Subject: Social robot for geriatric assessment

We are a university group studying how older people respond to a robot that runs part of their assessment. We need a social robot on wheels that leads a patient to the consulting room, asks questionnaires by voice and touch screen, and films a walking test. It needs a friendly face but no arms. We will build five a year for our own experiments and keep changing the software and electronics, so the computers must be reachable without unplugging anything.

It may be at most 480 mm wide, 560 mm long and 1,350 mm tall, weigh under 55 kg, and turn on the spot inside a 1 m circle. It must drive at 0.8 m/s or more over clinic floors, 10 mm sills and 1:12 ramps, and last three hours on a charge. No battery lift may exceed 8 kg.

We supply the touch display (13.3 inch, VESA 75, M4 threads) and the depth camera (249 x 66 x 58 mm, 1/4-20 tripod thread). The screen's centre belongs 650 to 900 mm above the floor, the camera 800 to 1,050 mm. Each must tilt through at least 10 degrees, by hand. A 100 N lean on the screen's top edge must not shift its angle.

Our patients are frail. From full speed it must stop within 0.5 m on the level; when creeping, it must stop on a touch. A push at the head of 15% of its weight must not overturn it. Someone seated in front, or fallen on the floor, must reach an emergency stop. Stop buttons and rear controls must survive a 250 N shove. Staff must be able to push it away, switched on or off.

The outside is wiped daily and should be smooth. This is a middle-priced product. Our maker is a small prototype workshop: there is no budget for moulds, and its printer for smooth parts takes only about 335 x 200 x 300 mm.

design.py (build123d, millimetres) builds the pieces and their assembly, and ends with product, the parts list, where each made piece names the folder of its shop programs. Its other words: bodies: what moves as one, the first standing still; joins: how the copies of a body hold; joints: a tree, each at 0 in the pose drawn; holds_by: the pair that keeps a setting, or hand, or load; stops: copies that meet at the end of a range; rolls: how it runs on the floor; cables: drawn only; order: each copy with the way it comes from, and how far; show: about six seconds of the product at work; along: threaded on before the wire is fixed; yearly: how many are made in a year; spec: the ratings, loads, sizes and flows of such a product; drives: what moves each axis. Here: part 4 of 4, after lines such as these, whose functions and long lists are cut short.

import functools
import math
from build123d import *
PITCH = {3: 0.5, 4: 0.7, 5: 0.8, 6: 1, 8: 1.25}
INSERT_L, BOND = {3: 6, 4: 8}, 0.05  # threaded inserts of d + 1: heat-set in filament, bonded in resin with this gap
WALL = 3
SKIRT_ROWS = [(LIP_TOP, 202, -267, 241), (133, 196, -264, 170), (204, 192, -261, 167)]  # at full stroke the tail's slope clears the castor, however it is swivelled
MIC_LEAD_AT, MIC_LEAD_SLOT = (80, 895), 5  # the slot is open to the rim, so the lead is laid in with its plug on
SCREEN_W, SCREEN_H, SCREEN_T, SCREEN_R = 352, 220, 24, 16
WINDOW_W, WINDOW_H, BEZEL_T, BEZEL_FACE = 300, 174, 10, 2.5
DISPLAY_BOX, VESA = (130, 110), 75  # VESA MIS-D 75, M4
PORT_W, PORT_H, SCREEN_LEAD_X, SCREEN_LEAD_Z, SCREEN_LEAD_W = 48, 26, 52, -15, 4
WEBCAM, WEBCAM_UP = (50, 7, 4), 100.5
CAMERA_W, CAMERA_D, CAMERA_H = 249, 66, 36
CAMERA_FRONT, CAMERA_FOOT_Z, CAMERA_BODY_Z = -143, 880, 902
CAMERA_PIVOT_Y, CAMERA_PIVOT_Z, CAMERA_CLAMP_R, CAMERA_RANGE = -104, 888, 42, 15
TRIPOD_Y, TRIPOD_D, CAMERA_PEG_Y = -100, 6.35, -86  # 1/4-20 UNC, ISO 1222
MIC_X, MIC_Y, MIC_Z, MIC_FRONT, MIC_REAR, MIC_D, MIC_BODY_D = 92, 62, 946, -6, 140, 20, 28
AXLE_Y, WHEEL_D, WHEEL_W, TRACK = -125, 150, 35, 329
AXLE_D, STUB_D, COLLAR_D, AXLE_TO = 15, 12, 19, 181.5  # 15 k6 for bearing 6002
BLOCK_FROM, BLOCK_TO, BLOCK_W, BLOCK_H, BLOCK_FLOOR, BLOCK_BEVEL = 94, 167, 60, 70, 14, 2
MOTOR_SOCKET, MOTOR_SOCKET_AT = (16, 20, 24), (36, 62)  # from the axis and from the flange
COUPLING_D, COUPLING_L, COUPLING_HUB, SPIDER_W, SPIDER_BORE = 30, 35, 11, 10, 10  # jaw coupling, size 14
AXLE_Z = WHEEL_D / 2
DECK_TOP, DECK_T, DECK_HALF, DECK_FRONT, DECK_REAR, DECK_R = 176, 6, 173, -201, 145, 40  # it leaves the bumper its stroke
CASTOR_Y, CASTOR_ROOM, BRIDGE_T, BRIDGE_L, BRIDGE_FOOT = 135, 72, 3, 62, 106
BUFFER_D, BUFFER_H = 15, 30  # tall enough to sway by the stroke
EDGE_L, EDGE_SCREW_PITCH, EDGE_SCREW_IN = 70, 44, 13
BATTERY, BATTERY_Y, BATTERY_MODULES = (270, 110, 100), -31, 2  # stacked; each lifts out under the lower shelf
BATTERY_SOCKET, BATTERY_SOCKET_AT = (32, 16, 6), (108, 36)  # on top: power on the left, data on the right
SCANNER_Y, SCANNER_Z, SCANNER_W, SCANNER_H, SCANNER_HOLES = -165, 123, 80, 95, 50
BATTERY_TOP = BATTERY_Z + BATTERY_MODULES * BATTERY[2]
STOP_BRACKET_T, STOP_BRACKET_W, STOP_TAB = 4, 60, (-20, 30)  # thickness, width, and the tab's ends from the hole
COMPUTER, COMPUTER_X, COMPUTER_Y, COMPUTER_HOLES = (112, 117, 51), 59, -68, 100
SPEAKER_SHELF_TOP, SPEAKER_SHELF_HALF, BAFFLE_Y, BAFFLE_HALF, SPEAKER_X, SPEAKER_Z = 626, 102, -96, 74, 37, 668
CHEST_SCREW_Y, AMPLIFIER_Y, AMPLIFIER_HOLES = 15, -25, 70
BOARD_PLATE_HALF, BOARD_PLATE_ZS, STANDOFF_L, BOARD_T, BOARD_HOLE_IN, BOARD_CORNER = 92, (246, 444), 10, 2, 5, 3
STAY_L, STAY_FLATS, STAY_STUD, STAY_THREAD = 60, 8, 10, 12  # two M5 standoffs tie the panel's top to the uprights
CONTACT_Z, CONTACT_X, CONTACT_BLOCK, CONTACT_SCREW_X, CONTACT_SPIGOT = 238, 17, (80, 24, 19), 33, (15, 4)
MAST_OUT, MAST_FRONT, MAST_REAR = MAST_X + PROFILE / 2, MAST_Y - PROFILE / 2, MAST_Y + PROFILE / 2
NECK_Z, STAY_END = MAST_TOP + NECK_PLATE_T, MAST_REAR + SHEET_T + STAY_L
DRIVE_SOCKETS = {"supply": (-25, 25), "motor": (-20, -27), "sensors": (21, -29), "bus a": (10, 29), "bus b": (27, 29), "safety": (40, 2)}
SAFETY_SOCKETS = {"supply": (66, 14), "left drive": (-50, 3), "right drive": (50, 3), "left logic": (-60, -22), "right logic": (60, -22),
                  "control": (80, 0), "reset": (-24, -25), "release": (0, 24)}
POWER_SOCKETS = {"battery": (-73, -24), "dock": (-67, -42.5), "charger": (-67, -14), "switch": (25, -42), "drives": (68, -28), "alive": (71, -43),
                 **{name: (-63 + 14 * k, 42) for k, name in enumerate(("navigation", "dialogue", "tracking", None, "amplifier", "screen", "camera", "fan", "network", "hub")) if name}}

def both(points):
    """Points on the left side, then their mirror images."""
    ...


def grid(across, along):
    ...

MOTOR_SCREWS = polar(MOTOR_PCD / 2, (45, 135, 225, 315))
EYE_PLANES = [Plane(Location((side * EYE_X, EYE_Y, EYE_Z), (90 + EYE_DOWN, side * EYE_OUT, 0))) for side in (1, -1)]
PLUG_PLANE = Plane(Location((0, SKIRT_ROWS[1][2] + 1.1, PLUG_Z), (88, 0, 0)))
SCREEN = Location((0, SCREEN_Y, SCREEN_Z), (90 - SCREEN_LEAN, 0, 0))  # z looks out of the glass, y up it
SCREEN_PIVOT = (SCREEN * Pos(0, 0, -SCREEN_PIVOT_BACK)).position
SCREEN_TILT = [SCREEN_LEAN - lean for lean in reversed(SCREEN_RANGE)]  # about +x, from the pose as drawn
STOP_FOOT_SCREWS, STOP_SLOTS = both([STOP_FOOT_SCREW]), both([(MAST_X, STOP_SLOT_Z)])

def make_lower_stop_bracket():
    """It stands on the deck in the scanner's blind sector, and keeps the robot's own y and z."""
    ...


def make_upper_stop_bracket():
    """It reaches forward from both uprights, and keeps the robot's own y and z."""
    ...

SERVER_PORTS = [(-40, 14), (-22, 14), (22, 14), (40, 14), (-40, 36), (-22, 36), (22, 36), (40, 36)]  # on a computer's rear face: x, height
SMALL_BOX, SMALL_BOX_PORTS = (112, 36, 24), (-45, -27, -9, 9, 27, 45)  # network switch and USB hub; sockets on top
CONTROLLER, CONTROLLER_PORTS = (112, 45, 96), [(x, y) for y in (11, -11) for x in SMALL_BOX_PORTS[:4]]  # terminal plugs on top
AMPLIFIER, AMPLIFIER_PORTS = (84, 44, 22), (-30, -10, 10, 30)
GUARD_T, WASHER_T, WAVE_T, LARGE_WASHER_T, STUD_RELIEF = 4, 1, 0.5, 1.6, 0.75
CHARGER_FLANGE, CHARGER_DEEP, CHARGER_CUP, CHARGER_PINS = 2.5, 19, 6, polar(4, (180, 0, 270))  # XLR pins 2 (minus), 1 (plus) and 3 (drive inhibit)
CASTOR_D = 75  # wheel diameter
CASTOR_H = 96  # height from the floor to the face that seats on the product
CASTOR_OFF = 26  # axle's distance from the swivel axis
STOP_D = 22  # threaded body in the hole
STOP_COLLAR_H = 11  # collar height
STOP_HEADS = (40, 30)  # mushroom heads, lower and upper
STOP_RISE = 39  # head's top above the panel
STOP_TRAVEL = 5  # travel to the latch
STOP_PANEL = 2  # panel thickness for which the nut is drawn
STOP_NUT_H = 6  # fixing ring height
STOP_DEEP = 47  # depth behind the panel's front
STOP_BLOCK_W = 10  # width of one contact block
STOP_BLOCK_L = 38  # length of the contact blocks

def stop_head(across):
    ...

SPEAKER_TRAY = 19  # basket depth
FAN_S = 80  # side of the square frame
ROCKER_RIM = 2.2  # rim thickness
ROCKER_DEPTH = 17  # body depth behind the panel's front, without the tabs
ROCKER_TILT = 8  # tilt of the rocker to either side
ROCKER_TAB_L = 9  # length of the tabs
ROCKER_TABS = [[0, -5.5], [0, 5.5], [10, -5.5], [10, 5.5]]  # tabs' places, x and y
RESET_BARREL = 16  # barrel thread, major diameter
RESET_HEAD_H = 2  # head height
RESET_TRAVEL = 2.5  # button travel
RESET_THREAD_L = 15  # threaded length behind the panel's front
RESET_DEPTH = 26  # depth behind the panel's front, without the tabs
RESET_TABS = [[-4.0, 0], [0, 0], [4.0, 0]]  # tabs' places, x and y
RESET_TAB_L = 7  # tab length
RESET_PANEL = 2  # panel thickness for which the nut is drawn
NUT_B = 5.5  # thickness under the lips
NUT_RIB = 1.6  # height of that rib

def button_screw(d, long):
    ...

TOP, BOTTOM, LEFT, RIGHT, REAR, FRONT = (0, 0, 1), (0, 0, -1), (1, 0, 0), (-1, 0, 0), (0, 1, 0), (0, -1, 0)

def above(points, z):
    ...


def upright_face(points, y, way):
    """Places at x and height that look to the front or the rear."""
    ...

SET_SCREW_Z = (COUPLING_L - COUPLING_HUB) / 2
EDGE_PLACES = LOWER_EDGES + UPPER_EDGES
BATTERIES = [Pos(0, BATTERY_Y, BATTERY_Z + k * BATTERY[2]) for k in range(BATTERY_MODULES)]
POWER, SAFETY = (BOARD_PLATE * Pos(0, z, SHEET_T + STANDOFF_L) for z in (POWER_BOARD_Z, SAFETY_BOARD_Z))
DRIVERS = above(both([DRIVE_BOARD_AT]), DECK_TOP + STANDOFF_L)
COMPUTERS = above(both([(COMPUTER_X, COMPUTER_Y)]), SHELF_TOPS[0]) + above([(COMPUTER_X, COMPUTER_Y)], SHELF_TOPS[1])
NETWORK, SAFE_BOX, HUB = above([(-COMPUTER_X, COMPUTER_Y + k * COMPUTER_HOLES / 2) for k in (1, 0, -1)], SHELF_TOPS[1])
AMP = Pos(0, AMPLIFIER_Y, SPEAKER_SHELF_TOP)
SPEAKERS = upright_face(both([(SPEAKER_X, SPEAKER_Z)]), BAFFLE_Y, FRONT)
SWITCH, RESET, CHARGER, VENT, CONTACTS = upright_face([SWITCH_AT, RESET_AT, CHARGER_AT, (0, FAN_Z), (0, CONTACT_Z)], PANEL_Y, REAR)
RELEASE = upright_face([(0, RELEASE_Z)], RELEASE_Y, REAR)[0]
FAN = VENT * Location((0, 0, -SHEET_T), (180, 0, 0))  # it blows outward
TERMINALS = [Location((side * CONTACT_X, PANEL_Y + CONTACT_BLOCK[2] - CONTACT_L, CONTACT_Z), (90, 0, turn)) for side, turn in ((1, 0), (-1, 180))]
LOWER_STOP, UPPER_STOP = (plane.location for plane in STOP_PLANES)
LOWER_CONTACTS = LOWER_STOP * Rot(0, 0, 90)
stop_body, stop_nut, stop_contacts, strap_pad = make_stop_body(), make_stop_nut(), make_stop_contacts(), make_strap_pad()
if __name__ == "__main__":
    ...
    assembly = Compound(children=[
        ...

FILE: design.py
        LOWER_STOP * Pos(0, 0, STOP_PANEL - STOP_BRACKET_T) * stop_nut,  # Lower stop nut-1
        LOWER_CONTACTS * stop_contacts,  # Lower stop contacts-1
        UPPER_STOP * stop_body,  # Upper stop body-1
        UPPER_STOP * stop_head(STOP_HEADS[1]),  # Upper stop head-1
        UPPER_STOP * Pos(0, 0, STOP_PANEL - STOP_BRACKET_T) * stop_nut,  # Upper stop nut-1
        UPPER_STOP * stop_contacts,  # Upper stop contacts-1
        Pos() * make_lower_stop_bracket(),  # Lower stop bracket-1
        Pos() * make_upper_stop_bracket(),  # Upper stop bracket-1
        *[place * button_screw(5, 12) for place in above(STOP_FOOT_SCREWS, DECK_TOP + STOP_BRACKET_T) + upright_face(STOP_SLOTS, MAST_FRONT - STOP_BRACKET_T, FRONT)],  # Stop bracket screw
    ])


# ---- Product ----

def each(name, first, last=None):
    """The copies of a piece: 1 to first, or first to last."""
    return [f"{name}-{n}" for n in (range(first, last + 1) if last else range(1, first + 1))]


def put(copies, way=None, travel=40):
    step = {"put": [copies] if isinstance(copies, str) else copies}
    return {**step, "from": list(way), "travel": travel} if way else step


def group(name, *steps):
    return {"group": name, "steps": list(steps)}


def from_sides(name, count, travel=40):
    """The first half of the copies goes in from the left, the second from the right."""
    return [put(each(name, count // 2), LEFT, travel), put(each(name, count // 2 + 1, count), RIGHT, travel)]


def outward(place, sign=1):
    return [sign * round(v, 6) for v in Plane(place).z_dir]


def point(place, *at):
    return [round(v, 3) for v in (place * Pos(*at)).position]


def tapped(d, starts, way, deep, pitch=None, male=False):
    return [{"male": male, "d": d, "pitch": pitch or PITCH[d], "from": list(at), "to": list(Vector(at) + Vector(way) * deep)} for at in starts]


def level(points, z):
    return [(x, y, z) for x, y in points]


def made(name, material, finish, **more):
    return {name: {"folder": name.lower().replace(" ", "_"), "material": material, "finish": finish, **more}}


def unit(bought, material, finish, grams, **more):
    return {"bought": bought, "material": material, "finish": finish, "grams": grams, **more}


def wheel_body(k):
    single = ("Axle", "Bearing sleeve", "Shaft circlip", "Coupling key", "Wheel key", "Coupling spider", "Gearmotor shaft", "Wheel centre", "Tyre", "End washer", "Wheel screw")
    return [f"{name}-{k}" for name in single] + [copy for name in ("Bearing inner ring", "Coupling hub", "Set screw") for copy in each(name, 2 * k - 1, 2 * k)]


def drive_steps(k):
    out, inward = (LEFT, RIGHT) if k == 1 else (RIGHT, LEFT)
    return [
        group(f"axle {k}", put(f"Axle-{k}"), put([f"Bearing inner ring-{2 * k}", f"Bearing outer ring-{2 * k}"], inward, 50), put(f"Bearing sleeve-{k}", inward),
              put([f"Bearing inner ring-{2 * k - 1}", f"Bearing outer ring-{2 * k - 1}"], inward), put(f"Shaft circlip-{k}", inward), put([f"Coupling key-{k}", f"Wheel key-{k}"], BOTTOM, 20)),
        group(f"coupling {k}", put(f"Coupling hub-{2 * k - 1}"), put(f"Coupling spider-{k}", out), put(f"Coupling hub-{2 * k}", out)),
        group(f"wheel {k}", put(f"Wheel centre-{k}"), put(f"Tyre-{k}", out, 50)),
        group(f"drive {k}", put(f"Drive block-{k}"), put(f"@coupling {k}", TOP, 60), put([f"Gearmotor-{k}", f"Gearmotor shaft-{k}"], inward),
              put(each("Motor screw", 4 * k - 3, 4 * k), out, 100), put(f"@axle {k}", out, 70), put(f"Bore circlip-{k}", out), put(each("Set screw", 2 * k - 1, 2 * k), TOP),
              put(f"@wheel {k}", out, 50), put(f"End washer-{k}", out), put(f"Wheel screw-{k}", out))]


def stop_group(name, place):
    behind = [outward(place, -12), [70, 0, 0]]
    return group(f"{name} stop", put(f"{name} stop bracket-1"), put([f"{name} stop body-1", f"{name} stop head-1"], outward(place)),
                 {"put": [f"{name} stop nut-1"], "path": behind}, {"put": [f"{name} stop contacts-1"], "path": behind})


def front_steps(pin, nut):
    """A pin in the front slot of each upright, and the nuts above it."""
    return [put(each("Step pin", pin, pin + 1), FRONT), put(each("Slot nut", nut, nut + 1), TOP, 640)]


def hang(name, screws):
    """A group is set on its pins from the front, and screwed to the nuts."""
    return [put("@" + name, FRONT, 200), put(screws, FRONT)]


def side_steps(pin, nuts, travel):
    """A pin in the outer slot of each upright, and the nuts above it."""
    return [put(f"Step pin-{pin}", LEFT), put(f"Step pin-{pin + 3}", RIGHT), put(nuts, TOP, travel)]


def bell_steps(side, pin):
    return [put(f"{side} rear bell-1"), put(each("Bell dowel", pin, pin + 1), FRONT, 10), put(f"{side} front bell-1", FRONT), put(each("Bell dowel", pin + 2, pin + 5), TOP), put(f"{side} upper bell-1", TOP)]


def battery_step(k):
    """The service way, backward: up out of the deck, forward past the bell's bracket, and out to the right over the skirt."""
    return {"put": [f"Battery-{k}"], "path": [[0, 0, SKIRT_ROWS[-1][0] + 2 - BATTERIES[k - 1].position.Z], [0, -22, 0], [-380, 0, 0]]}


def cradle_steps(name, k):
    return [put(f"{name} cradle-1"), put(parts_of(TILT_STUDS, k), RIGHT), put(parts_of(TILT_STUDS, k + 2), LEFT)]


def arm_steps(name, k):
    return [put(copies, way, 140) for side, n, way in ((1, k, LEFT), (2, k + 2, RIGHT)) for copies in (f"{name} arm-{side}", parts_of(TILT_WASHERS, n), parts_of(TILT_NUTS, n))]


def parts_of(names, k):
    return [f"{name}-{k}" for name in names]


ALUMINIUM, SHEET_ALUMINIUM, SHEET_STEEL, STEEL = "aluminium 6061-T6", "aluminium 5052-H32", "steel DC01", "mild steel S235"
FILAMENT, WHITE, BLACK, ANODISED = "PETG", "white paint", "black paint", "black anodised"
SIDES = ("Left", "Right")
TOUGH_SHELLS = [f"{side} {name}" for side in SIDES for name in ("skirt", "tail")]
SMOOTH_SHELLS = [f"{side} {name}" for side in SIDES for name in ("upper bell", "front bell", "rear bell", "chest")] + ["Neck", "Face shell", "Head cap"]
GEARMOTOR = "brushless planetary gear motor 24 V 100 W, 25:1, 125 rpm, 5 N m, with Hall sensors, 1000-line encoder and spring-applied brake 24 V 6 W, 4 N m at the output"
COUPLING = "jaw coupling size 14, 30 x 35, bores 12 with keyways, 12.5 N m"
CASTOR_UNIT = "twin-wheel castor 75, plate 60 x 60, 75 kg"
BUMPER = "safety switch strip 70 mm, hollow profile 16 x 28 on an aluminium rail, switches after 2 mm, overtravel 18 mm, through-wired for an 8k2 end resistor, 24 V"
BUFFER = "rubber buffer mount 15 x 30 M4, 40 Shore A, stud 10 mm and tapped hole"
SPEAKER = "full-range loudspeaker 66 x 66 x 33, 8 ohm, 5 W"
TERMINAL = "crimp ring terminal M4, blue, 1.5-2.5 mm2"
FAN_UNIT = "axial fan 80 x 80 x 25, 12 V, 64 m3/h"
ROCKER = "rectangular rocker switch 32 x 25, cut-out 30.2 x 22.2, 2-pole, 16 A"
RESET_UNIT = "panel push button 16 mm, momentary, flush, 3 A"
STOP_UNITS = {name: f"emergency stop button 22 mm, {head} mm head, twist release, 3 NC" for name, head in zip(("Lower", "Upper"), STOP_HEADS)}
TILT_STUDS, TILT_WASHERS, TILT_NUTS = ("Pivot stud", "Clamp stud"), ("Pivot spring washer", "Clamp washer"), ("Pivot nut", "Clamp lever")
STANDARD = {
    "ISO7380 M3x6": ("Charger socket screw", "Board screw"), "ISO7380 M3x8": ("Contact block screw",), "ISO7380 M3x10": ("Bezel screw", "Head screw"),
    "ISO7380 M4x8": ("Bumper screw", "Scanner screw", "Scanner bracket screw", "Bell bracket screw", "Panel screw", "Computer screw", "Controller screw", "Amplifier screw"),
    "ISO7380 M4x10": ("Skirt screw", "Shell screw", "Contact screw"), "ISO7380 M4x12": ("Display screw", "Neck screw", "Chest screw"), "ISO7380 M4x16": ("Seam screw",),
    "ISO7380 M5x10": ("Strap screw", "Mast bracket screw", "Board plate screw", "Stay screw", "Release bracket screw", "Shelf screw", "Arm screw"),
    "ISO7380 M5x12": ("Castor screw", "Microphone screw", "Stop bracket screw"),
    "ISO7380 M6x8": ("Tray screw",), "ISO7380 M6x10": ("Bridge screw",), "ISO7380 M6x16": ("Block screw", "Wheel screw", "Skid screw", "Post screw"), "ISO7380 M8x20": ("Mast screw",),
    "STUD M5x16": TILT_STUDS, "ISO4762 M5x16": ("Motor screw",), "ISO4026 M4x8": ("Set screw",), "TAPPING 2.9x6.5": ("Speaker screw",), "TAPPING 5.5x16": ("Fan screw",),
    "ISO10511 M4": ("Seam nut",), "ISO7040 M5": ("Castor nut", "Pivot nut"), "ISO7089 M5": ("Clamp washer",), "DIN137 M5": ("Pivot spring washer",), "CLINCH M4": ("Clinch nut",), "STANDOFF M3x12": ("Clinch standoff",),
    "INSERT M3x6": ("Contact block insert", "Bezel insert"), "BEARING 6002": ("Bearing inner ring", "Bearing outer ring"),
    "ISO2338 6x16": ("Block dowel",), "ISO2338 4x6": ("Camera peg", "Bell dowel"), "ISO2338 4x12": ("Head pin",)}
SPEAKER_PARTS = ("Speaker frame", "Speaker magnet", "Speaker cone", "Speaker terminals")
TILT_PARTS = TILT_STUDS + TILT_WASHERS + TILT_NUTS
STOP_PLACES, PUSH_BUTTONS = {"Lower": LOWER_STOP, "Upper": UPPER_STOP}, {"Reset": RESET, "Release": RELEASE}
SCREEN_BACK = outward(SCREEN, -1)


def lead(d, finish, *points):
    """A cable along a line of corners, each rounded to 3.2 diameters; a body's name hands the corners after it to that body."""
    body, corners = "base", []
    for item in points:
        if isinstance(item, str):
            body = item
        else:
            corners.append((body, Vector(item)))
    ways = [(b - a).normalized() for (_, a), (_, b) in zip(corners, corners[1:])]
    through = [(*corners[0], ways[0])]
    for (body, corner), before, after in zip(corners[1:], ways, ways[1:]):
        reach = 3.2 * d * math.tan(math.radians(before.get_angle(after)) / 2)
        through += [(body, corner - before * reach, before), (body, corner + after * reach, after)]
    through.append((*corners[-1], ways[-1]))
    return {"d": d, "finish": f"{finish} rubber", "through": [[body, [round(v, 2) for v in at], [round(v, 3) for v in way]] for body, at, way in through]}


def plug(place, at, out, lift=BOARD_T, aside=0):
    """The socket on a board or a box, and the first corner straight out from it."""
    return [point(place, at[0] + aside, at[1], lift + reach) for reach in (0, out)]


def power(name, out, aside=0):
    return plug(POWER, POWER_SOCKETS[name], out, aside=aside)


def safety(name, out, aside=0):
    return plug(SAFETY, SAFETY_SOCKETS[name], out, aside=aside)


def driver(k, name, out):
    return plug(DRIVERS[k], DRIVE_SOCKETS[name], out)


def computer_port(k, n, out):
    return [point(COMPUTERS[k], SERVER_PORTS[n][0], COMPUTER[1] / 2 - 1 + reach, SERVER_PORTS[n][1]) for reach in (0, out)]


def box_port(place, n, out):
    return plug(place, (SMALL_BOX_PORTS[n], 0), out, SMALL_BOX[2] - 1)


def amplifier_port(n, out):
    return plug(AMP, (AMPLIFIER_PORTS[n], 0), out, AMPLIFIER[2] - 1)


def controller_port(n, out, aside=0):
    return plug(SAFE_BOX, CONTROLLER_PORTS[n], out, CONTROLLER[2] - 1, aside)


def battery_port(side, out, aside=0):
    return plug(BATTERIES[-1], (side * BATTERY_SOCKET_AT[0], BATTERY_SOCKET_AT[1]), out, BATTERY[2] + BATTERY_SOCKET[2], aside)


def charger_pin(n, out):
    return plug(CHARGER, CHARGER_PINS[n], -out, -CHARGER_DEEP - CHARGER_CUP)


def rocker_tab(place, n, out):
    return plug(place, ROCKER_TABS[n], -out, -ROCKER_DEPTH - ROCKER_TAB_L)


def button_tab(place, n, out):
    return plug(place, RESET_TABS[n], -out, -RESET_DEPTH - RESET_TAB_L)


def release_contact(place, end, out):
    """A terminal of a stop button's third block."""
    return plug(place, (STOP_BLOCK_W, end * (STOP_BLOCK_L - 10) / 2), -out, 1 - STOP_DEEP)


def motor_port(side, y, z):
    return side * (BLOCK_FROM - MOTOR_SOCKET_AT[1] + MOTOR_SOCKET[2] / 2), AXLE_Y + y, AXLE_Z + MOTOR_SOCKET_AT[0] + z


def bumper_end(k, end, out):
    return [point(EDGE_PLACES[k], end * (EDGE_L / 2 - 5), -2 - reach, 14) for reach in (0, out)]


def on_screen(*points):
    return [point(SCREEN, *at) for at in points]


SIDE_LANE, SCANNER_REAR, CAMERA_PLUG = BATTERY[0] / 2 + 4, SCANNER_Y + SCANNER_W / 2, (CAMERA_FRONT + CAMERA_D - 2, CAMERA_FOOT_Z + 12)

product = {
    "name": "Social robot for geriatric assessment",
    "yearly": 5,
    "pieces": {
        **made("Floor plate", STEEL, "zinc steel"),
        **made("Drive block", ALUMINIUM, "aluminium"),
        **made("Axle", "steel C45", "steel"),
        **made("Bearing sleeve", "free-cutting steel 11SMnPb30", "blackened steel"),
        **made("End washer", "free-cutting steel 11SMnPb30", "zinc steel"),
        **made("Wheel centre", ALUMINIUM, "aluminium"),
        **made("Castor bridge", STEEL, "zinc steel"),
        **made("Skid", "acetal (POM)", "black plastic"),
        **made("Battery tray", SHEET_STEEL, BLACK),
        **made("Battery strap", STEEL, BLACK),
        **made("Battery pad", "rubber EPDM", "black rubber"),
        **made("Strap pad", "foam", "black rubber"),
        **made("Post", "free-cutting steel 11SMnPb30", "zinc steel"),
        **made("Deck", ALUMINIUM, ANODISED),
        **made("Scanner bracket", SHEET_ALUMINIUM, "aluminium"),
        **made("Upright", "aluminium 6063-T6", "aluminium"),
        **made("Mast bracket", STEEL, "zinc steel"),
        **made("Bell bracket", SHEET_ALUMINIUM, ANODISED),
        **made("Board plate", SHEET_ALUMINIUM, "aluminium"),
        **made("Rear panel", SHEET_STEEL, BLACK),
        **made("Release bracket", SHEET_STEEL, BLACK),
        **made("Shelf", SHEET_ALUMINIUM, "aluminium"),
        **made("Speaker shelf", SHEET_ALUMINIUM, "aluminium"),
        **made("Screen arm", ALUMINIUM, ANODISED),
        **made("Camera arm", ALUMINIUM, ANODISED),
        **made("Screen cradle", STEEL, "blackened steel"),
        **made("Camera cradle", STEEL, "blackened steel"),
        **made("Neck plate", ALUMINIUM, ANODISED),
        **made("Lower stop bracket", STEEL, BLACK),
        **made("Upper stop bracket", STEEL, BLACK),
        **made("Contact block", "ABS", "black plastic"),
        **made("Charging contact", "copper", "nickel"),
        **made("Screen bezel", FILAMENT, BLACK),
        **made("Screen back", FILAMENT, BLACK),
        **made("Pupil", "acrylic", "black plastic"),
        **{key: entry for name in TOUGH_SHELLS for key, entry in made(name, FILAMENT, WHITE).items()},
        **{key: entry for name in SMOOTH_SHELLS for key, entry in made(name, "resin", WHITE).items()},
        **made("Power board", "FR4", "green plastic"),
        **made("Safety board", "FR4", "green plastic"),
        **made("Drive board", "FR4", "green plastic"),
        **{name: {"bought": bought} for bought, names in STANDARD.items() for name in names},
        "Gearmotor": unit(GEARMOTOR, "steel", "dark grey paint", 1500, threads=tapped(5, level(MOTOR_SCREWS, 0), BOTTOM, 10)),
        "Gearmotor shaft": unit(GEARMOTOR, "steel", "steel", 40),
        "Coupling hub": unit(COUPLING, "aluminium", "aluminium", 21, threads=tapped(4, [(-COUPLING_D / 2, 0, SET_SCREW_Z)], LEFT, (COUPLING_D - STUB_D) / 2)),
        "Coupling spider": unit(COUPLING, "TPU", "red plastic", 4),
        "Coupling key": unit("parallel key DIN6885 A 4 x 4 x 10, steel C45", "steel C45", "steel", 1.2),
        "Wheel key": unit("parallel key DIN6885 A 5 x 5 x 10, steel C45", "steel C45", "steel", 1.7),
        "Shaft circlip": unit("shaft circlip DIN 471 15 x 1, groove 14.3 x 1.1", "spring steel", "blackened spring steel", 0.7),
        "Bore circlip": unit("bore circlip DIN 472 32 x 1.2, groove 33.7 x 1.3", "spring steel", "blackened spring steel", 2.3),
        "Tyre": unit("non-marking polyurethane tyre 150 x 35, bore 126, 92 Shore A", "polyurethane", "grey plastic", 212),
        "Castor mount": unit(CASTOR_UNIT, "zinc steel", "zinc steel", 116),
        "Castor hood": unit(CASTOR_UNIT, "pa6", "black plastic", 67),
        "Castor left wheel": unit(CASTOR_UNIT, "pa6", "black plastic", 51),
        "Castor right wheel": unit(CASTOR_UNIT, "pa6", "black plastic", 51),
        "Bumper rail": unit(BUMPER, "aluminium", "aluminium", 14),
        "Bumper strip": unit(BUMPER, "rubber EPDM", "black rubber", 15),
        "Buffer stud": unit(BUFFER, "zinc steel", "zinc steel", 2.9, threads=tapped(4, [(0, 0, 0)], BOTTOM, 10, male=True)),
        "Buffer rubber": unit(BUFFER, "rubber, 40 shore a", "black rubber", 5.4),
        "Buffer top": unit(BUFFER, "zinc steel", "zinc steel", 2.3, threads=tapped(4, [(0, 0, BUFFER_H)], BOTTOM, 4)),
        **{name: unit(f"grooved bond-in threaded bush M{d} x {INSERT_L[d]}, {d + 1} outside, brass", "brass", "brass", grams, threads=tapped(d, [(0, 0, 0)], BOTTOM, INSERT_L[d]))
           for name, d, grams in (("Head insert", 3, 0.3), ("Neck insert", 4, 0.5))},
        "Skid washer": unit("large or penny washer ISO7093 M6, 18 x 1.6, zinc steel", "zinc steel", "zinc steel", 2.8),
        "Contact washer": unit("large or penny washer ISO7093 M4, 12 x 1, zinc steel", "zinc steel", "zinc steel", 0.8),
        "Step pin": unit("slotted spring pin ISO 8752 4 x 24, spring steel", "spring steel", "blackened spring steel", 1.4),
        "Hole plug": unit("hole plug 20 mm, flat head 24, panel 0.8 to 3.2", "pa66", "white plastic", 1.3),
        "Battery": unit("stacking lithium iron phosphate battery module 25.6 V 20 Ah with protection and balancing board, thermistor, 15 A fuse and CAN charge gauge", "ABS V0", "black plastic", 5500),
        "Grommet": unit("rubber grommet for a 25 mm hole, 25 x 21, 6 mm panel", "rubber", "black rubber", 2.5),
        "Laser scanner": unit("safety laser scanner 270 degrees, PL d, switched fields to 5 m, two safe outputs, Ethernet, 17 to 30 V 6 W", "PC", "black plastic", 500,
                              threads=tapped(4, level(grid(SCANNER_HOLES, SCANNER_HOLES), 0), TOP, 8)),
        "Safety controller": unit("configurable safety controller PL e with encoder and switch strip inputs, four safe outputs 2 A, Ethernet, 17 to 30 V 4 W", "PC", "yellow plastic", 320,
                                  threads=tapped(4, level(both([(COMPUTER_HOLES / 2, 0)]), 0), TOP, 8)),
        "Slot nut": unit("T-slot nut for profile 30, slot 8, M5, with sprung ball, steel", "mild steel", "zinc steel", 7.7, threads=tapped(5, [(0, 0, NUT_RIB)], BOTTOM, NUT_RIB + NUT_B)),
        "Chest nut": unit("T-slot nut for profile 30, slot 8, M4, with sprung ball, steel", "mild steel", "zinc steel", 8.1, threads=tapped(4, [(0, 0, NUT_RIB)], BOTTOM, NUT_RIB + NUT_B)),
        "Cable clip": unit("cable clip 36 x 25 for profile slot 8", "pa66", "black plastic", 2.4),
        "Hexagon standoff": unit("male-female hexagon standoff M3 x 10 + 6, 5.5 across flats, brass", "brass", "brass", 2.2,
                                 threads=tapped(3, [(0, 0, -STUD_RELIEF)], BOTTOM, 6 - STUD_RELIEF, male=True) + tapped(3, [(0, 0, STANDOFF_L)], BOTTOM, 6)),
        "Panel stay": unit("male-female hexagon standoff M5 x 60 + 10, 8 across flats, zinc steel", "zinc steel", "zinc steel", 26,
                           threads=tapped(5, [(0, 0, -STUD_RELIEF)], BOTTOM, STAY_STUD - STUD_RELIEF, male=True) + tapped(5, [(0, 0, STAY_L)], BOTTOM, STAY_THREAD)),
        "Fan frame": unit(FAN_UNIT, "pbt, glass-filled", "black plastic", 44),
        "Fan rotor": unit(FAN_UNIT, "pbt, glass-filled", "dark grey plastic", 30),
        "Fan guard": unit("fan finger guard, 80 mm", "pa66", "black plastic", 14),
        "Main switch housing": unit(ROCKER, "pa66", "black plastic", 11.6),
        "Main switch rocker": unit(ROCKER, "pa66", "black plastic", 3.9),
        "Charger socket": unit("XLR panel socket, D size, 3 poles, 16 A", "zinc", "nickel", 28),
        **{f"{name} body": unit(RESET_UNIT, "stainless steel 304", "stainless steel", 13.7, threads=tapped(RESET_BARREL, [(0, 0, 0)], BOTTOM, RESET_THREAD_L, 1, True)) for name in PUSH_BUTTONS},
        **{f"{name} button": unit(RESET_UNIT, "stainless steel 304", "stainless steel", 2.3) for name in PUSH_BUTTONS},
        **{f"{name} nut": unit(RESET_UNIT, "nickel brass", "nickel", 2.4, threads=tapped(RESET_BARREL, [(0, 0, -RESET_PANEL)], BOTTOM, 3, 1)) for name in PUSH_BUTTONS},
        "Ring terminal": unit(TERMINAL, "copper, tinned", "tin", 0.74),
        "Terminal sleeve": unit(TERMINAL, "pvc", "blue plastic", 0.09),
        "Computer": unit("small computer 112 x 117 x 51 with Ethernet, USB and CAN, 19 V 45 W", "aluminium", "dark grey paint", 1000, threads=tapped(4, level(grid(COMPUTER_HOLES, COMPUTER_HOLES), 0), TOP, 8)),
        "Network switch": unit("Wi-Fi router with 5-port Ethernet switch and two antennas, 5 V 5 W", "steel", "dark grey paint", 190, threads=tapped(4, level(both([(COMPUTER_HOLES / 2, 0)]), 0), TOP, 8)),
        "USB hub": unit("USB hub, 4 ports, 5 V 5 W", "steel", "dark grey paint", 150, threads=tapped(4, level(both([(COMPUTER_HOLES / 2, 0)]), 0), TOP, 8)),
        "Amplifier": unit("stereo amplifier 2 x 5 W, 12 V", "aluminium", "black paint", 110, threads=tapped(4, level(both([(AMPLIFIER_HOLES / 2, 0)]), 0), TOP, 8)),
        "Speaker frame": unit(SPEAKER, "zinc steel", "zinc steel", 88),
        "Speaker magnet": unit(SPEAKER, "hard ferrite", "black ferrite", 47),
        "Speaker cone": unit(SPEAKER, "paper", "black paper", 2.2, flexible=True),
        "Speaker terminals": unit(SPEAKER, "tinned brass on fibre board", "tin", 0.5),
        "Clamp lever": unit("adjustable clamping lever 45 mm, tapped M5 x 10, die-cast zinc", "zinc", "black paint", 30, threads=tapped(5, [(0, 0, 0)], TOP, 10)),
        "Touch display": unit("touch display 13.3 inch, VESA 75, 12 V 10 W", "glass", "#1c3038 plastic", 1100, threads=tapped(4, level(grid(VESA, VESA), WALL - SCREEN_T), TOP, 8)),
        "Recording camera": unit("USB camera module 50 x 7, 5 V 1 W", "FR4", "black plastic", 3),
        "Depth camera": unit("time-of-flight depth camera 249 mm, USB 3, 12 V 15 W", "ABS", "black plastic", 970, threads=tapped(TRIPOD_D, [(0, TRIPOD_Y - CAMERA_FRONT, 0)], TOP, 8, 1.27)),
        "Tripod screw": unit("button head screw 1/4-20 UNC x 3/8", "steel", "blackened steel", 4, threads=tapped(TRIPOD_D, [(0, 0, 0)], BOTTOM, 9.5, 1.27, True)),
        "Microphone": unit("directional microphone 20 x 146, USB, 5 V", "aluminium", "black paint", 90),
        "Microphone mount": unit("rubber microphone clip 20 mm, M5", "TPE", "black rubber", 12, threads=tapped(5, [(0, NECK_Z - MIC_Z, 0)], REAR, 7.5)),
        "Screw cap": unit("flanged cover plug for a hole of 9, head 12", "TPE", "white plastic", 0.2),
        **{f"{name} stop body": unit(bought, "pa6", "light grey plastic", 14, threads=tapped(STOP_D, [(0, 0, -0.5)], BOTTOM, 12.5, 1.5, True)) for name, bought in STOP_UNITS.items()},
        **{f"{name} stop head": unit(bought, "pa6", "#c0281e plastic", grams) for (name, bought), grams in zip(STOP_UNITS.items(), (14, 9))},
        **{f"{name} stop nut": unit(bought, "pa6", "grey plastic", 4, threads=tapped(STOP_D, [(0, 0, -STOP_PANEL)], BOTTOM, STOP_NUT_H, 1.5)) for name, bought in STOP_UNITS.items()},
        **{f"{name} stop contacts": unit(bought, "pa6", "grey plastic", 38) for name, bought in STOP_UNITS.items()},
    },
    # Skirt and tail stand with the base here; they float on their rubber buffers, and a knock moves them onto the switch strips
    "bodies": {
        "base": ["Floor plate-1"],
        "left wheel": wheel_body(1),
        "right wheel": wheel_body(2),
        "castor": ["Castor hood-1"],
        "castor left wheel": ["Castor left wheel-1"],
        "castor right wheel": ["Castor right wheel-1"],
        "screen": parts_of(("Screen bezel", "Screen back", "Touch display", "Recording camera", "Screen cradle"), 1) + each("Bezel insert", 6) + each("Bezel screw", 6)
                  + each("Display screw", 4) + parts_of(TILT_PARTS, 1) + parts_of(TILT_PARTS, 3),
        "camera": parts_of(("Depth camera", "Camera cradle", "Camera peg", "Tripod screw"), 1) + parts_of(TILT_PARTS, 2) + parts_of(TILT_PARTS, 4),
        "lower stop": ["Lower stop head-1"],
        "upper stop": ["Upper stop head-1"],
        "reset": ["Reset button-1"],
        "main switch": ["Main switch rocker-1"],
        "release": ["Release button-1"],
        "fan": ["Fan rotor-1"],
    },
    # Wheel, motor, block and set screws take a medium thread locker, which has no join of its own
    "joins": [
        *[[pin, "Floor plate-1", "press"] for pin in each("Block dowel", 4)],
        *[[f"Bearing inner ring-{n}", f"Axle-{(n + 1) // 2}", "press"] for n in range(1, 5)],
        *[[f"Tyre-{k}", f"Wheel centre-{k}", "glue"] for k in (1, 2)],
        *[[f"Shaft circlip-{k}", f"Axle-{k}", "snap"] for k in (1, 2)],
        *[[f"Bore circlip-{k}", f"Drive block-{k}", "snap"] for k in (1, 2)],
        *[["Hole plug-1", f"{side} skirt-1", "snap"] for side in SIDES],
        *[[f"{side} {a} bell-1", f"{side} {b} bell-1", "glue"] for side in SIDES for a, b in (("front", "rear"), ("upper", "front"), ("upper", "rear"))],
        *[[pin, f"{side} {part} bell-1", "glue"] for pin, (side, part) in zip(each("Bell dowel", 12), [(side, part) for side in SIDES for part in ("rear", "front", "rear") for _ in range(2)])],
        *[[pin, f"Upright-{k}", "press"] for pin, k in zip(each("Step pin", 14), 4 * [1, 2] + 3 * [1] + 3 * [2])],
        *[[f"Bumper strip-{k}", f"Bumper rail-{k}", "glue"] for k in range(1, 11)],  # bonded as sold
        *[[pad, "Battery strap-1", "glue"] for pad in each("Strap pad", 2)],
        *[[grommet, "Deck-1", "snap"] for grommet in each("Grommet", 3)],
        *[[f"Cable clip-{n}", f"Upright-{2 - n % 2}", "clamp"] for n in range(1, 7)],
        *[[nut, sheet, "press"] for nut, sheet in zip(each("Clinch nut", 10), 2 * ["Bell bracket-1"] + 2 * ["Bell bracket-2"] + 4 * ["Shelf-2"] + 2 * ["Speaker shelf-1"])],
        *[[standoff, "Board plate-1", "press"] for standoff in each("Clinch standoff", 8)],
        ["Main switch housing-1", "Rear panel-1", "snap"],
        *[[piece, "Contact block-1", "press"] for piece in each("Contact block insert", 2)],
        *[[contact, "Contact block-1", "glue"] for contact in each("Charging contact", 2)],  # against turning; head and washer keep them in the block
        *[[stud, f"{name} cradle-1", "press"] for k, name in ((1, "Screen"), (2, "Camera")) for stud in parts_of(TILT_STUDS, k) + parts_of(TILT_STUDS, k + 2)],
        *[[piece, "Screen bezel-1", "press"] for piece in each("Bezel insert", 6)],
        *[[piece, "Neck-1", "glue"] for piece in each("Neck insert", 3)],
        *[[piece, "Face shell-1", "glue"] for piece in each("Neck insert", 4, 6) + each("Head insert", 4) + each("Pupil", 2) + ["Head pin-1"]],
        ["Recording camera-1", "Screen bezel-1", "glue"],
        ["Camera peg-1", "Camera cradle-1", "press"],
        ["Microphone-1", "Microphone mount-1", "press"],
        *[[cap, shell, "press"] for cap, shell in zip(each("Screw cap", 8), [f"{side} {shell}-1" for side in SIDES for shell in ("front bell", "rear bell", "chest", "chest")])],
    ],

    "joints": [
        {"name": "left wheel", "type": "hinge", "on": "base", "moves": "left wheel", "at": [TRACK / 2, AXLE_Y, AXLE_Z], "axis": [1, 0, 0]},
        {"name": "right wheel", "type": "hinge", "on": "base", "moves": "right wheel", "at": [-TRACK / 2, AXLE_Y, AXLE_Z], "axis": [1, 0, 0]},
        {"name": "castor swivel", "type": "hinge", "on": "base", "moves": "castor", "at": [0, CASTOR_Y, CASTOR_H], "axis": [0, 0, 1]},
        *[{"name": name, "type": "hinge", "on": "castor", "moves": name, "at": [0, CASTOR_Y + CASTOR_OFF, CASTOR_D / 2], "axis": [1, 0, 0]} for name in ("castor left wheel", "castor right wheel")],
        {"name": "screen tilt", "type": "hinge", "on": "base", "moves": "screen", "at": list(SCREEN_PIVOT), "axis": [1, 0, 0], "range": SCREEN_TILT, "holds_by": ["Screen cradle-1", "Screen arm-1"]},
        {"name": "camera tilt", "type": "hinge", "on": "base", "moves": "camera", "at": [0, CAMERA_PIVOT_Y, CAMERA_PIVOT_Z], "axis": [1, 0, 0], "range": [-CAMERA_RANGE, CAMERA_RANGE],
         "holds_by": ["Camera cradle-1", "Camera arm-1"]},
        *[{"name": name, "type": "slide", "on": "base", "moves": name, "at": point(place, 0, 0, STOP_RISE), "axis": outward(place, -1), "range": [0, STOP_TRAVEL]}
          for name, place in (("lower stop", LOWER_STOP), ("upper stop", UPPER_STOP))],
        *[{"name": name.lower(), "type": "slide", "on": "base", "moves": name.lower(), "at": point(place, 0, 0, RESET_HEAD_H), "axis": list(FRONT), "range": [0, RESET_TRAVEL]}
          for name, place in PUSH_BUTTONS.items()],
        {"name": "main switch", "type": "hinge", "on": "base", "moves": "main switch", "at": point(SWITCH, 0, 0, ROCKER_RIM / 2), "axis": [0, 0, 1], "range": [0, 2 * ROCKER_TILT]},
        {"name": "fan", "type": "hinge", "on": "base", "moves": "fan", "at": point(FAN, 0, 0, 0), "axis": list(REAR)},
    ],
    "stops": [*[{"joint": "screen tilt", "at": end, "between": ["Clamp stud-1", "Screen arm-1"]} for end in SCREEN_TILT],
              *[{"joint": "camera tilt", "at": end, "between": ["Clamp stud-2", "Camera arm-1"]} for end in (-CAMERA_RANGE, CAMERA_RANGE)]],
    "drives": [{"joint": f"{side} wheel", "by": [f"Gearmotor-{k}", f"Gearmotor shaft-{k}"], "rated": 5, "peak": 8, "speed": 750, "brake": True} for k, side in ((1, "left"), (2, "right"))],
    "rolls": {"along": list(FRONT), "wheels": [["left wheel", "Tyre-1"], ["right wheel", "Tyre-2"], ["castor left wheel", "Castor left wheel-1"], ["castor right wheel", "Castor right wheel-1"]]},
    # Rails, all from the battery (two modules in parallel, 25.6 V, 2 x 15 A fuses, cores of 4 mm2) through the main relay on the power board, whose coil lies in series with the main switch and a hold circuit:
    #   drives 25.6 V, 20 A fuse, 4 mm2 to the safety board; on from there through a 10 A fuse, two force-guided relays and 1.5 mm2 to each drive board, 8 A peak
    #   logic 25.6 V, 1.2 A, 3 A fuse on the safety board, which no stop cuts: safety controller, scanner, relay coils, both brakes, and the drive boards' controllers, encoders and CAN
    #   19 V, 3 x 2.4 A: navigation, tracking and dialogue computers
    #   12 V, 3.2 A: amplifier 0.9, screen 0.8, depth camera 1.3, fan 0.2
    #   5 V, 2 A: router 1, USB hub 1
    # Charging passes the main relay by. The usual 29.6 V 10 A charger for such cells plugs into the XLR socket, whose third pin bars the drives, or feeds a dock that meets the rear contacts.
    # Each inlet has cores of 2.5 mm2, a 15 A fuse and two diodes, which leave 29.2 V at the battery. The battery reports charge and current on CAN, and stops the charging before the robot drives off.
    # Each motor takes its three phases from its own drive board; Hall sensors, encoder and brake share a second lead to it. CAN joins both boards and the battery to the navigation computer.
    # The safety controller reads both stop buttons (two channels each, with test pulses), the scanner's two safe outputs, the bumper chains of skirt and tail (each ends in 8k2),
    # and through the safety board both encoders, the relays' feedback and the reset button, which acts when it is let go. It reports to the computers by Ethernet.
    # It sets the scanner's field by the speed: 0.6 m at 0.98 m/s, where a stop takes 0.35 m, so the robot stands before it touches.
    # Backward and close to things it allows 0.15 m/s, and 20 degrees a second in a turn. A bumper stop then takes 15.7 of the stroke of 18: 3 until a strip switches, 7.5 in 50 ms of reaction, 5.2 on the brakes.
    # In a turn it takes 11 of the tail's 13 and 7 of the skirt's 8.
    # A stop opens the relays and closes the brakes: 4 N m a wheel, where a 1:12 ramp asks 1.5. The drive boards measure each phase's current both ways, and brake with 5 N m at most, so that the castor stays down.
    # After a field or bumper stop the robot starts again by itself and creeps away; only a stop button needs the reset.
    # Brake release, 0.5 A: battery, 1 A fuse, the third break contact of each stop button, the release button, both brakes. It works with the robot on or off, and bars the drives;
    # the brakes close as soon as the button is let go or a stop button is pressed.
    # The 5 V of a USB socket of the navigation computer holds the main relay. The computers halt with a tenth of the charge left, and the relay drops some 10 s later;
    # it also drops after that time under 24.3 V. The robot then draws 0.3 mA, and stays off until the main switch is turned off and on.
    # Scanner, safety controller and computers meet at the router, whose Wi-Fi reaches the clinic's server. The depth camera reports to the tracking computer; screen, recording camera,
    # microphone (through the hub) and amplifier belong to the dialogue computer. The fan draws air in at the scanner slot, up through the shelves, and blows it out at the rear.
    # A line is one wire, or one sheathed cable with all its cores; the plugs at its ends, the ties along it and the end resistors are left out
    "cables": [
        lead(4.6, "red", *battery_port(1, 26, -3.6), (104.4, 120, 280), *power("battery", 42, 3.6)[::-1]),
        lead(4.6, "black", *battery_port(1, 34, 3.6), (111.6, 108, 290), *power("battery", 32, -3.6)[::-1]),
        lead(3.5, "purple", *battery_port(-1, 16), (-108, 100, 232), *driver(1, "bus a", 28)[::-1]),
        lead(3.4, "red", point(TERMINALS[0], 11, 0, 2), point(TERMINALS[0], 35, 0, 2), (52, 133, 290), (56, 112, 322), *power("dock", 24, 2.5)[::-1]),
        lead(3.4, "black", point(TERMINALS[1], 11, 0, 2), point(TERMINALS[1], 31, 0, 2), (-48, 110, CONTACT_Z), (40, 110, CONTACT_Z), (72, 106, 280), *power("dock", 20, -2.5)[::-1]),
        lead(3.4, "red", *charger_pin(1, 15), *power("charger", 24, 2.5)[::-1]),
        lead(3.4, "black", *charger_pin(0, 15), *power("charger", 24, -2.5)[::-1]),
        lead(1.5, "yellow", *charger_pin(2, 8), (8, 110, 296), *safety("release", 26, -1.25)[::-1]),
        lead(4, "black", point(SWITCH, 5, 5.5, -22), point(SWITCH, 5, 5.5, -36), *power("switch", 28)[::-1]),
        lead(1.5, "red", *rocker_tab(SWITCH, 3, 6), (-32, 111, 300), (-4, 111, 316), (-4, 106, 330), (-4, 106, 470), (14, 70, 490), (14, -60, 488), *release_contact(UPPER_STOP, -1, 20)[::-1]),
        lead(1.5, "red", *release_contact(UPPER_STOP, 1, 9), (26, -98, 520), (26, -140, 470), (38, -140, 290), (38, -145, 250), *release_contact(LOWER_CONTACTS, -1, 11)[::-1]),
        lead(1.5, "red", *release_contact(LOWER_CONTACTS, 1, 11), (-38, -148, 250), (-38, -135, 300), (32, -135, 478), (32, -100, 500), (15, 20, 505), (13, 60, 520), *button_tab(RELEASE, 0, 8)[::-1]),
        lead(1.5, "red", *button_tab(RELEASE, 2, 8), (-6, 66, 560), (-1.25, 105, 500), *safety("release", 26, 1.25)[::-1]),
        lead(3, "grey", *computer_port(0, 5, 22), (24, 24, 375), (-88, 24, 375), (-98, 60, 338), (-98, 92, 335), *power("alive", 13)[::-1]),
        *[lead(1.5, "yellow", *plug(RESET, (4 * s, 0), -5, -RESET_DEPTH - 5), (24 - 1.25 * s, 107, 262), (24 - 1.25 * s, 94, 262), *safety("reset", 8, 1.25 * s)[::-1]) for s in (1, -1)],
        *[lead(4.6, colour, *power("drives", 30, aside), *safety("supply", 30, aside)[::-1]) for colour, aside in (("red", -3.6), ("black", 3.6))],
        lead(7, "red", *safety("left drive", 38), *driver(0, "supply", 40)[::-1]),
        lead(7, "red", *safety("right drive", 38), *driver(1, "supply", 45)[::-1]),
        lead(4.5, "yellow", *safety("left logic", 18), *driver(0, "safety", 40)[::-1]),
        lead(4.5, "yellow", *safety("right logic", 22), *driver(1, "safety", 30)[::-1]),
        lead(7.5, "yellow", *safety("control", 30), (-104, 88, 400), (-108, 62, 500), (-108, 52, 552), *controller_port(0, 37)[::-1]),
        *[lead(6, "orange", motor_port(s, -5, 3), (s * 64, AXLE_Y - 5, 114), (s * 100, AXLE_Y - 5, 124), (s * SIDE_LANE, AXLE_Y - 5, 124), (s * SIDE_LANE, 42, 124), (x, 42, 150), (x, 42, 228), *driver(k, "motor", 40)[::-1])
          for k, s, x in ((0, 1, 105), (1, -1, -96))],
        *[lead(5, "grey", motor_port(s, 5, 0), (s * SIDE_LANE, AXLE_Y + 5, 111), (s * SIDE_LANE, 50, 111), (x, 50, 140), (x, 50, 208), *driver(k, "sensors", 20)[::-1])
          for k, s, x in ((0, 1, 95), (1, -1, -106))],
        lead(3.5, "purple", *computer_port(0, 3, 26), (130, 44, 356), (140, 76, 288), *driver(0, "bus b", 45)[::-1]),
        lead(3.5, "purple", *driver(0, "bus a", 24), (88, 116, 212), (-54, 116, 212), *driver(1, "bus b", 24)[::-1]),
        lead(5, "yellow", *plug(LOWER_STOP, (0, 0), -20, -STOP_DEEP), (-56, -140, 240), (-68, -138, 536), *controller_port(6, 21)[::-1]),
        lead(5, "yellow", *plug(UPPER_STOP, (5, 0), -26, -STOP_DEEP), (42, -56, 536), *controller_port(7, 21)[::-1]),
        lead(6, "yellow", (-14, SCANNER_REAR, 141), (-14, -102, 141), (-SIDE_LANE, -102, 141), (-SIDE_LANE, 51, 141), (-135, 51, 166), (-135, 51, 260), (-103, 49, 400), (-103, 49, 542),
             *controller_port(1, 27)[::-1]),
        lead(4, "blue", (14, SCANNER_REAR, 152), (14, -104, 152), (-SIDE_LANE, -104, 152), (-SIDE_LANE, 41, 152), (-135, 41, 168), (-135, 41, 260), (-111, 41, 400), (-111, 41, 478),
             *box_port(NETWORK, 1, 35)[::-1]),
        lead(2.5, "yellow", *bumper_end(0, 1, 12), *bumper_end(4, -1, 12)[::-1]),
        *[lead(2.5, "yellow", *bumper_end(k, -s, 18), (s * 82, -184, 133), (s * 82, -140, 133), (s * SIDE_LANE, -110, 133), (s * SIDE_LANE, -64, 133), (s * 152, -44, 125), *bumper_end(k + 1, s, 15)[::-1]) for k, s in ((0, 1), (4, -1))],
        *[lead(2.5, "yellow", *bumper_end(k, -s, 14), *bumper_end(k + 1, s, 20)[::-1]) for k, s in ((2, 1), (6, -1))],
        *[lead(2.5, "yellow", *bumper_end(k, -s, 14), (s * 115, 135, 110), *bumper_end(n, -s, 14)[::-1]) for k, n, s in ((3, 8, 1), (7, 9, -1))],
        lead(2.5, "yellow", *bumper_end(8, 1, 16), *bumper_end(9, -1, 16)[::-1]),
        lead(2.5, "yellow", *bumper_end(5, 1, 12), (-127, 34, 70), (-127, 34, 150), (-127, 42, 164), (-127, 42, 260), (-97, 41, 400), (-97, 41, 530), (-97, 20, 530), *controller_port(2, 15, -3)[::-1]),
        lead(2.5, "yellow", *bumper_end(6, -1, 20), (-126, 62, 140), (-126, 49, 160), (-126, 49, 260), (-93, 45, 400), (-93, 45, 526), (-90, 20, 526), *controller_port(2, 11, 3)[::-1]),
        lead(3.5, "black", *power("navigation", 20), (63, 98, 458), (63, 56, 458), (63, 56, 386), *computer_port(0, 6, 24)[::-1]),
        lead(3.5, "black", *power("dialogue", 27), (72, 106, 464), (72, 60, 464), *computer_port(2, 6, 28)[::-1]),
        lead(3.5, "black", *power("tracking", 20), (12, 98, 456), (12, 54, 456), (12, 54, 386), *computer_port(1, 7, 24)[::-1]),
        lead(3.5, "black", *power("amplifier", 34), (60, 100, 495), (60, 56, 510), (60, 56, 650), (60, 10, 672), *amplifier_port(3, 25)[::-1]),
        lead(3.5, "black", *power("screen", 38), (70, 104, 505), (70, 50, 516), (70, 50, 697), (70, 10, 697), (35, -10, 697), (35, -40, 728), (35, -75, 722),
             "screen", *on_screen((35, -30, -40), (35, -70, -40), (SCREEN_LEAD_X, -128, -42), (SCREEN_LEAD_X, -128, SCREEN_LEAD_Z), (SCREEN_LEAD_X, -DISPLAY_BOX[1] / 2, SCREEN_LEAD_Z))),
        lead(3.5, "black", *power("camera", 42), (78, 106, 518), (80, 44, 520), (80, 44, 700), (62, 20, 800), (12, 10, 830), (12, -20, 872), "camera", (12, -52, CAMERA_PLUG[1]), (12, *CAMERA_PLUG)),
        lead(2.5, "black", point(FAN, 0, -FAN_S / 2, 1.5), point(FAN, 0, -FAN_S / 2 - 9, 1.5), (-35, 122, 414), *power("fan", 30)[::-1]),
        lead(3.5, "black", *power("network", 38), (-118, 94, 470), (-118, 10, 470), *box_port(NETWORK, 0, 27)[::-1]),
        lead(3.5, "black", *power("hub", 30), (-122, 94, 452), (-122, -90, 464), *box_port(HUB, 0, 21)[::-1]),
        lead(4, "blue", *computer_port(1, 1, 20), (-66, 44, 364), (-66, 44, 482), *box_port(NETWORK, 2, 39)[::-1]),
        lead(4, "blue", *controller_port(3, 18), *box_port(NETWORK, 3, 90)[::-1]),
        lead(4, "blue", *computer_port(0, 0, 20), (-10, 44, 364), (-10, 44, 474), *box_port(NETWORK, 4, 31)[::-1]),
        lead(4, "blue", *computer_port(2, 4, 26), (-10, 16, 456), (-10, 16, 488), *box_port(NETWORK, 5, 45)[::-1]),
        lead(4, "grey", *computer_port(2, 5, 20), (37, 10, 484), (20, -118, 484), *box_port(HUB, 3, 37)[::-1]),
        lead(4, "grey", *computer_port(1, 0, 20), (-75, 48, 364), (-75, 48, 700), (-62, 20, 800), (-12, 10, 830), (-12, -20, 872), "camera", (-12, -52, CAMERA_PLUG[1]), (-12, *CAMERA_PLUG)),
        lead(4, "grey", *computer_port(2, 0, 34), (-58, 24, 434), (-58, 30, 470), (-58, 56, 500), (-58, 56, 697), (-58, 15, 697), (-10, -20, 735), (-10, -60, 722), "screen", *on_screen((-10, 0, -55), (-10, 0, 1 + WALL - SCREEN_T))),
        lead(1.5, "grey", "screen", *on_screen((0, WEBCAM_UP, -BEZEL_FACE - WEBCAM[2]), (0, WEBCAM_UP, -15), (0, DISPLAY_BOX[1] / 2, -15))),
        lead(3, "black", (MIC_X, MIC_REAR, MIC_Z), (MIC_X, 156, MIC_Z), (98, 150, 905), (98, *MIC_LEAD_AT), (0, *MIC_LEAD_AT), (0, 58, 860), (0, 58, 512), (8, -40, 478), (8, -104, 478), *box_port(HUB, 4, 24)[::-1]),
        lead(3, "grey", *computer_port(2, 1, 22), (8, 42, 470), (8, 42, 672), *amplifier_port(2, 25)[::-1]),
        lead(2.5, "black", *amplifier_port(1, 17), (-4, -53, 664), (4, -53, 640), point(SPEAKERS[0], 0, -27, -42), point(SPEAKERS[0], 0, -27, -SPEAKER_TRAY - 1.5)),
        lead(2.5, "black", *amplifier_port(0, 17), (-SPEAKER_X, -54, 664), point(SPEAKERS[1], 0, -27, -42), point(SPEAKERS[1], 0, -27, -SPEAKER_TRAY - 1.5)),
    ],
    "order": [
        *drive_steps(1), *drive_steps(2),
        put("Floor plate-1"), put(each("Block dowel", 4), TOP), put("@drive 1", TOP, 100), put("@drive 2", TOP, 100), put(each("Block screw", 8), BOTTOM),
        group("castor", put("Castor bridge-1"), put(parts_of(("Castor mount", "Castor hood", "Castor left wheel", "Castor right wheel"), 1), BOTTOM, 70),
              put(each("Castor screw", 4), TOP), *[{"put": [f"Castor nut-{n}", f"Castor nut-{n + 2}"], "path": [[0, 0, -7.5], [0, out, 0]]} for n, out in ((1, -60), (2, 60))]),
        put("@castor", TOP, 100), put(each("Bridge screw", 4), TOP),
        *[put(parts_of(("Bumper rail", "Bumper strip"), k), TOP) for k in range(1, 9)], put(each("Bumper screw", 16), TOP),
        *[put(parts_of(("Buffer stud", "Buffer rubber", "Buffer top"), k), TOP) for k in range(1, 9)],
        put("Battery tray-1", TOP, 180), put(each("Tray screw", 4), TOP), put("Battery pad-1", TOP, 180),
        put(each("Post", 4), TOP, 180), put(each("Post screw", 4), BOTTOM), put(each("Upright", 2), TOP, 180), put(each("Mast screw", 2), BOTTOM),
        put(each("Skid", 4), BOTTOM), put(each("Skid washer", 4), BOTTOM), put(each("Skid screw", 4), BOTTOM),
        group("scanner", put("Scanner bracket-1"), put("Laser scanner-1", TOP), put(each("Scanner screw", 4), BOTTOM)),
        group("deck", put("Deck-1"), put(each("Grommet", 3), TOP), put("@scanner", BOTTOM, 60), put(each("Scanner bracket screw", 4), BOTTOM),
              *[put(parts_of(("Bumper rail", "Bumper strip"), k), BOTTOM) for k in (9, 10)], put(each("Bumper screw", 17, 20), BOTTOM)),
        put("@deck", TOP, 800), put(each("Post screw", 5, 8), TOP),
        put(each("Slot nut", 4), TOP, 740), put(each("Mast bracket", 2), REAR, 20), put(each("Mast bracket screw", 4), REAR), put(each("Mast bracket screw", 5, 8), TOP),
        stop_group("Lower", LOWER_STOP), put("@Lower stop", TOP, 110), put(each("Stop bracket screw", 2), TOP),
        group("left bracket", put("Bell bracket-1"), put(each("Clinch nut", 2), RIGHT)), group("right bracket", put("Bell bracket-2"), put(each("Clinch nut", 3, 4), LEFT)),
        put("@left bracket", TOP), put("@right bracket", TOP), put(each("Bell bracket screw", 4), TOP, 60),
        put(each("Hexagon standoff", 8), TOP), put(each("Drive board", 2), TOP, 60), put(each("Board screw", 8), TOP),
        group("boards", put("Board plate-1"), put(each("Clinch standoff", 8), FRONT), put(["Safety board-1", "Power board-1"], REAR), put(each("Board screw", 9, 16), REAR)),
        put(each("Slot nut", 5, 8), TOP, 680), put("@boards", REAR), put(each("Board plate screw", 2), REAR), put(each("Panel stay", 2), REAR),
        group("contacts", put("Contact block-1"), put(each("Contact block insert", 2), FRONT)),
        group("panel", put("Rear panel-1"), put("@contacts", REAR), put(each("Contact block screw", 2), FRONT), put(each("Charging contact", 2), REAR),
              *[put(parts_of(("Ring terminal", "Terminal sleeve"), k), FRONT) for k in (1, 2)], put(each("Contact washer", 2), FRONT), put(each("Contact screw", 2), FRONT),
              put(["Main switch housing-1", "Main switch rocker-1"], REAR), put(["Reset body-1", "Reset button-1"], REAR), put("Reset nut-1", FRONT),
              put("Charger socket-1", REAR), put(each("Charger socket screw", 2), REAR),
              put(["Fan frame-1", "Fan rotor-1"], FRONT), put("Fan guard-1", REAR), put(each("Fan screw", 4), REAR), put("Fan guard-2", FRONT), put(each("Fan screw", 5, 8), FRONT)),
        put("@panel", REAR, 60), put(each("Panel screw", 2), TOP, 20), put(each("Stay screw", 2), REAR),
        group("lower shelf", put("Shelf-1"), put(each("Computer", 2), TOP), put(each("Computer screw", 8), BOTTOM)),
        group("upper shelf", put("Shelf-2"), put(each("Clinch nut", 5, 6), RIGHT), put(each("Clinch nut", 7, 8), LEFT), put(["Computer-3", "Network switch-1", "Safety controller-1", "USB hub-1"], TOP),
              put(each("Computer screw", 9, 16) + each("Controller screw", 2), BOTTOM)),
        group("speaker shelf", put("Speaker shelf-1"), put("Clinch nut-9", RIGHT), put("Clinch nut-10", LEFT), put("Amplifier-1", TOP), put(each("Amplifier screw", 2), BOTTOM),
              put(parts_of(SPEAKER_PARTS, 1), FRONT), put(parts_of(SPEAKER_PARTS, 2), FRONT), put(each("Speaker screw", 8), FRONT)),
        *front_steps(1, 9), *front_steps(3, 11), *hang("upper shelf", each("Shelf screw", 3, 4)), *hang("lower shelf", each("Shelf screw", 2)),
        stop_group("Upper", UPPER_STOP), *reversed(front_steps(5, 15)), *hang("Upper stop", each("Stop bracket screw", 3, 4)),
        *front_steps(7, 13), *hang("speaker shelf", each("Shelf screw", 5, 6)),
        put(each("Cable clip", 6), TOP, 560), *side_steps(9, each("Slot nut", 17, 18) + each("Slot nut", 21, 22), 220), *side_steps(10, each("Chest nut", 2), 130),
        *side_steps(11, each("Slot nut", 19, 20) + each("Slot nut", 23, 24), 60),
        group("release", put("Release bracket-1"), put(["Release body-1", "Release button-1"], REAR), put("Release nut-1", FRONT)),
        put(each("Slot nut", 25, 26), TOP, 110), put("@release", REAR), put(each("Release bracket screw", 2), REAR),
        put("Neck plate-1", TOP), put(each("Mast screw", 3, 4), TOP),
        group("head", put("Face shell-1"), *[put(f"Pupil-{k + 1}", outward(eye.location, -1), 170) for k, eye in enumerate(EYE_PLANES)], put(each("Head insert", 4), REAR),
              put(each("Neck insert", 4, 6) + ["Head pin-1"], BOTTOM), put("Head cap-1", REAR), put(each("Head screw", 4), REAR),
              put("Neck-1", BOTTOM), put(each("Neck screw", 4, 6), BOTTOM, 70), put(each("Neck insert", 3), BOTTOM)),
        put("@head", TOP), put(each("Neck screw", 3), BOTTOM),
        group("microphone", put("Microphone mount-1"), put("Microphone-1", REAR, 90)), put("@microphone", LEFT), put("Microphone screw-1", BOTTOM),
        group("screen cradle", *cradle_steps("Screen", 1)),
        group("screen", put("Screen bezel-1"), put(each("Bezel insert", 6), SCREEN_BACK), put(["Recording camera-1", "Touch display-1"], SCREEN_BACK), put("Screen back-1", SCREEN_BACK),
              put(each("Bezel screw", 6), SCREEN_BACK), put("@screen cradle", SCREEN_BACK), put(each("Display screw", 4), SCREEN_BACK), *arm_steps("Screen", 1)),
        group("camera", *cradle_steps("Camera", 2), put("Camera peg-1", TOP), put("Depth camera-1", TOP), put("Tripod screw-1", BOTTOM), *arm_steps("Camera", 2)),
        put("@screen", FRONT, 200), put("@camera", FRONT, 200), *from_sides("Arm screw", 8),
        group("skirt", put("Left skirt-1"), put("Right skirt-1", RIGHT), put(each("Seam screw", 2), LEFT), put(each("Seam nut", 2), RIGHT), put("Hole plug-1", outward(PLUG_PLANE.location))),
        group("tail", put("Left tail-1"), put("Right tail-1", RIGHT), put(each("Seam screw", 3, 4), LEFT), put(each("Seam nut", 3, 4), RIGHT)),
        {"put": ["@skirt"], "path": [[0, 0, 8], [0, -65, 0], [0, 0, 82], [0, -260, 0]]},  # its side lugs pass over the wheels, under the deck
        {"put": ["@tail"], "path": [[0, 0, 8], [0, 200, 0]]}, put(each("Skirt screw", 8), TOP, 170),
        put("Left chest-1", LEFT, 220), put("Right chest-1", RIGHT, 220),
        battery_step(1), battery_step(2), group("strap", put("Battery strap-1"), put(each("Strap pad", 2), BOTTOM, 80)),
        {"put": ["@strap"], "path": [[0, 0, BATTERY_TOP + 2 - DECK_TOP], [-420, 0, 0]]}, put(each("Strap screw", 2), TOP),
        group("left bell", *bell_steps("Left", 1)), group("right bell", *bell_steps("Right", 7)), put("@left bell", LEFT, 260), put("@right bell", RIGHT, 230),
        *from_sides("Shell screw", 10), *from_sides("Chest screw", 2, 60), *from_sides("Screw cap", 8),
    ],
    # Only the wheels and the fan have motors; the two tilts are set by hand with their clamp levers loose
    "show": [
        {"light": True, "seconds": 0.5},
        {"move": {"roll": 600, "fan": 1080}, "seconds": 2},
        {"move": {"screen tilt": SCREEN_TILT[0], "camera tilt": CAMERA_RANGE}, "seconds": 1},
        {"move": {"screen tilt": 0, "camera tilt": -CAMERA_RANGE}, "seconds": 1},
        {"move": {"camera tilt": 0, "castor swivel": 180}, "seconds": 0.7},
        {"move": {"roll": 0, "fan": 2160}, "seconds": 1.8},
    ],
    "spec": {
        "size": [None, 430, 1204],
        "grams": 49000,
        "volts": 25.6,
        "mates": [["Screen cradle-1", "VESA 75"]],
        "loads": [{"on": "Screen bezel-1", "newtons": 100, "way": SCREEN_BACK, "at": point(SCREEN, 0, SCREEN_H / 2 - 10, 0)}, {"joint": "left wheel", "newton_metres": 8},
                  {"on": "Rear panel-1", "newtons": 250, "way": list(FRONT), "at": point(VENT, 0, -FAN_S / 2, 0)},
                  *[{"on": f"{name} stop body-1", "newtons": 250, "way": outward(place, -1), "at": point(place, 0, 0, STOP_COLLAR_H)} for name, place in STOP_PLACES.items()]],
    },
}
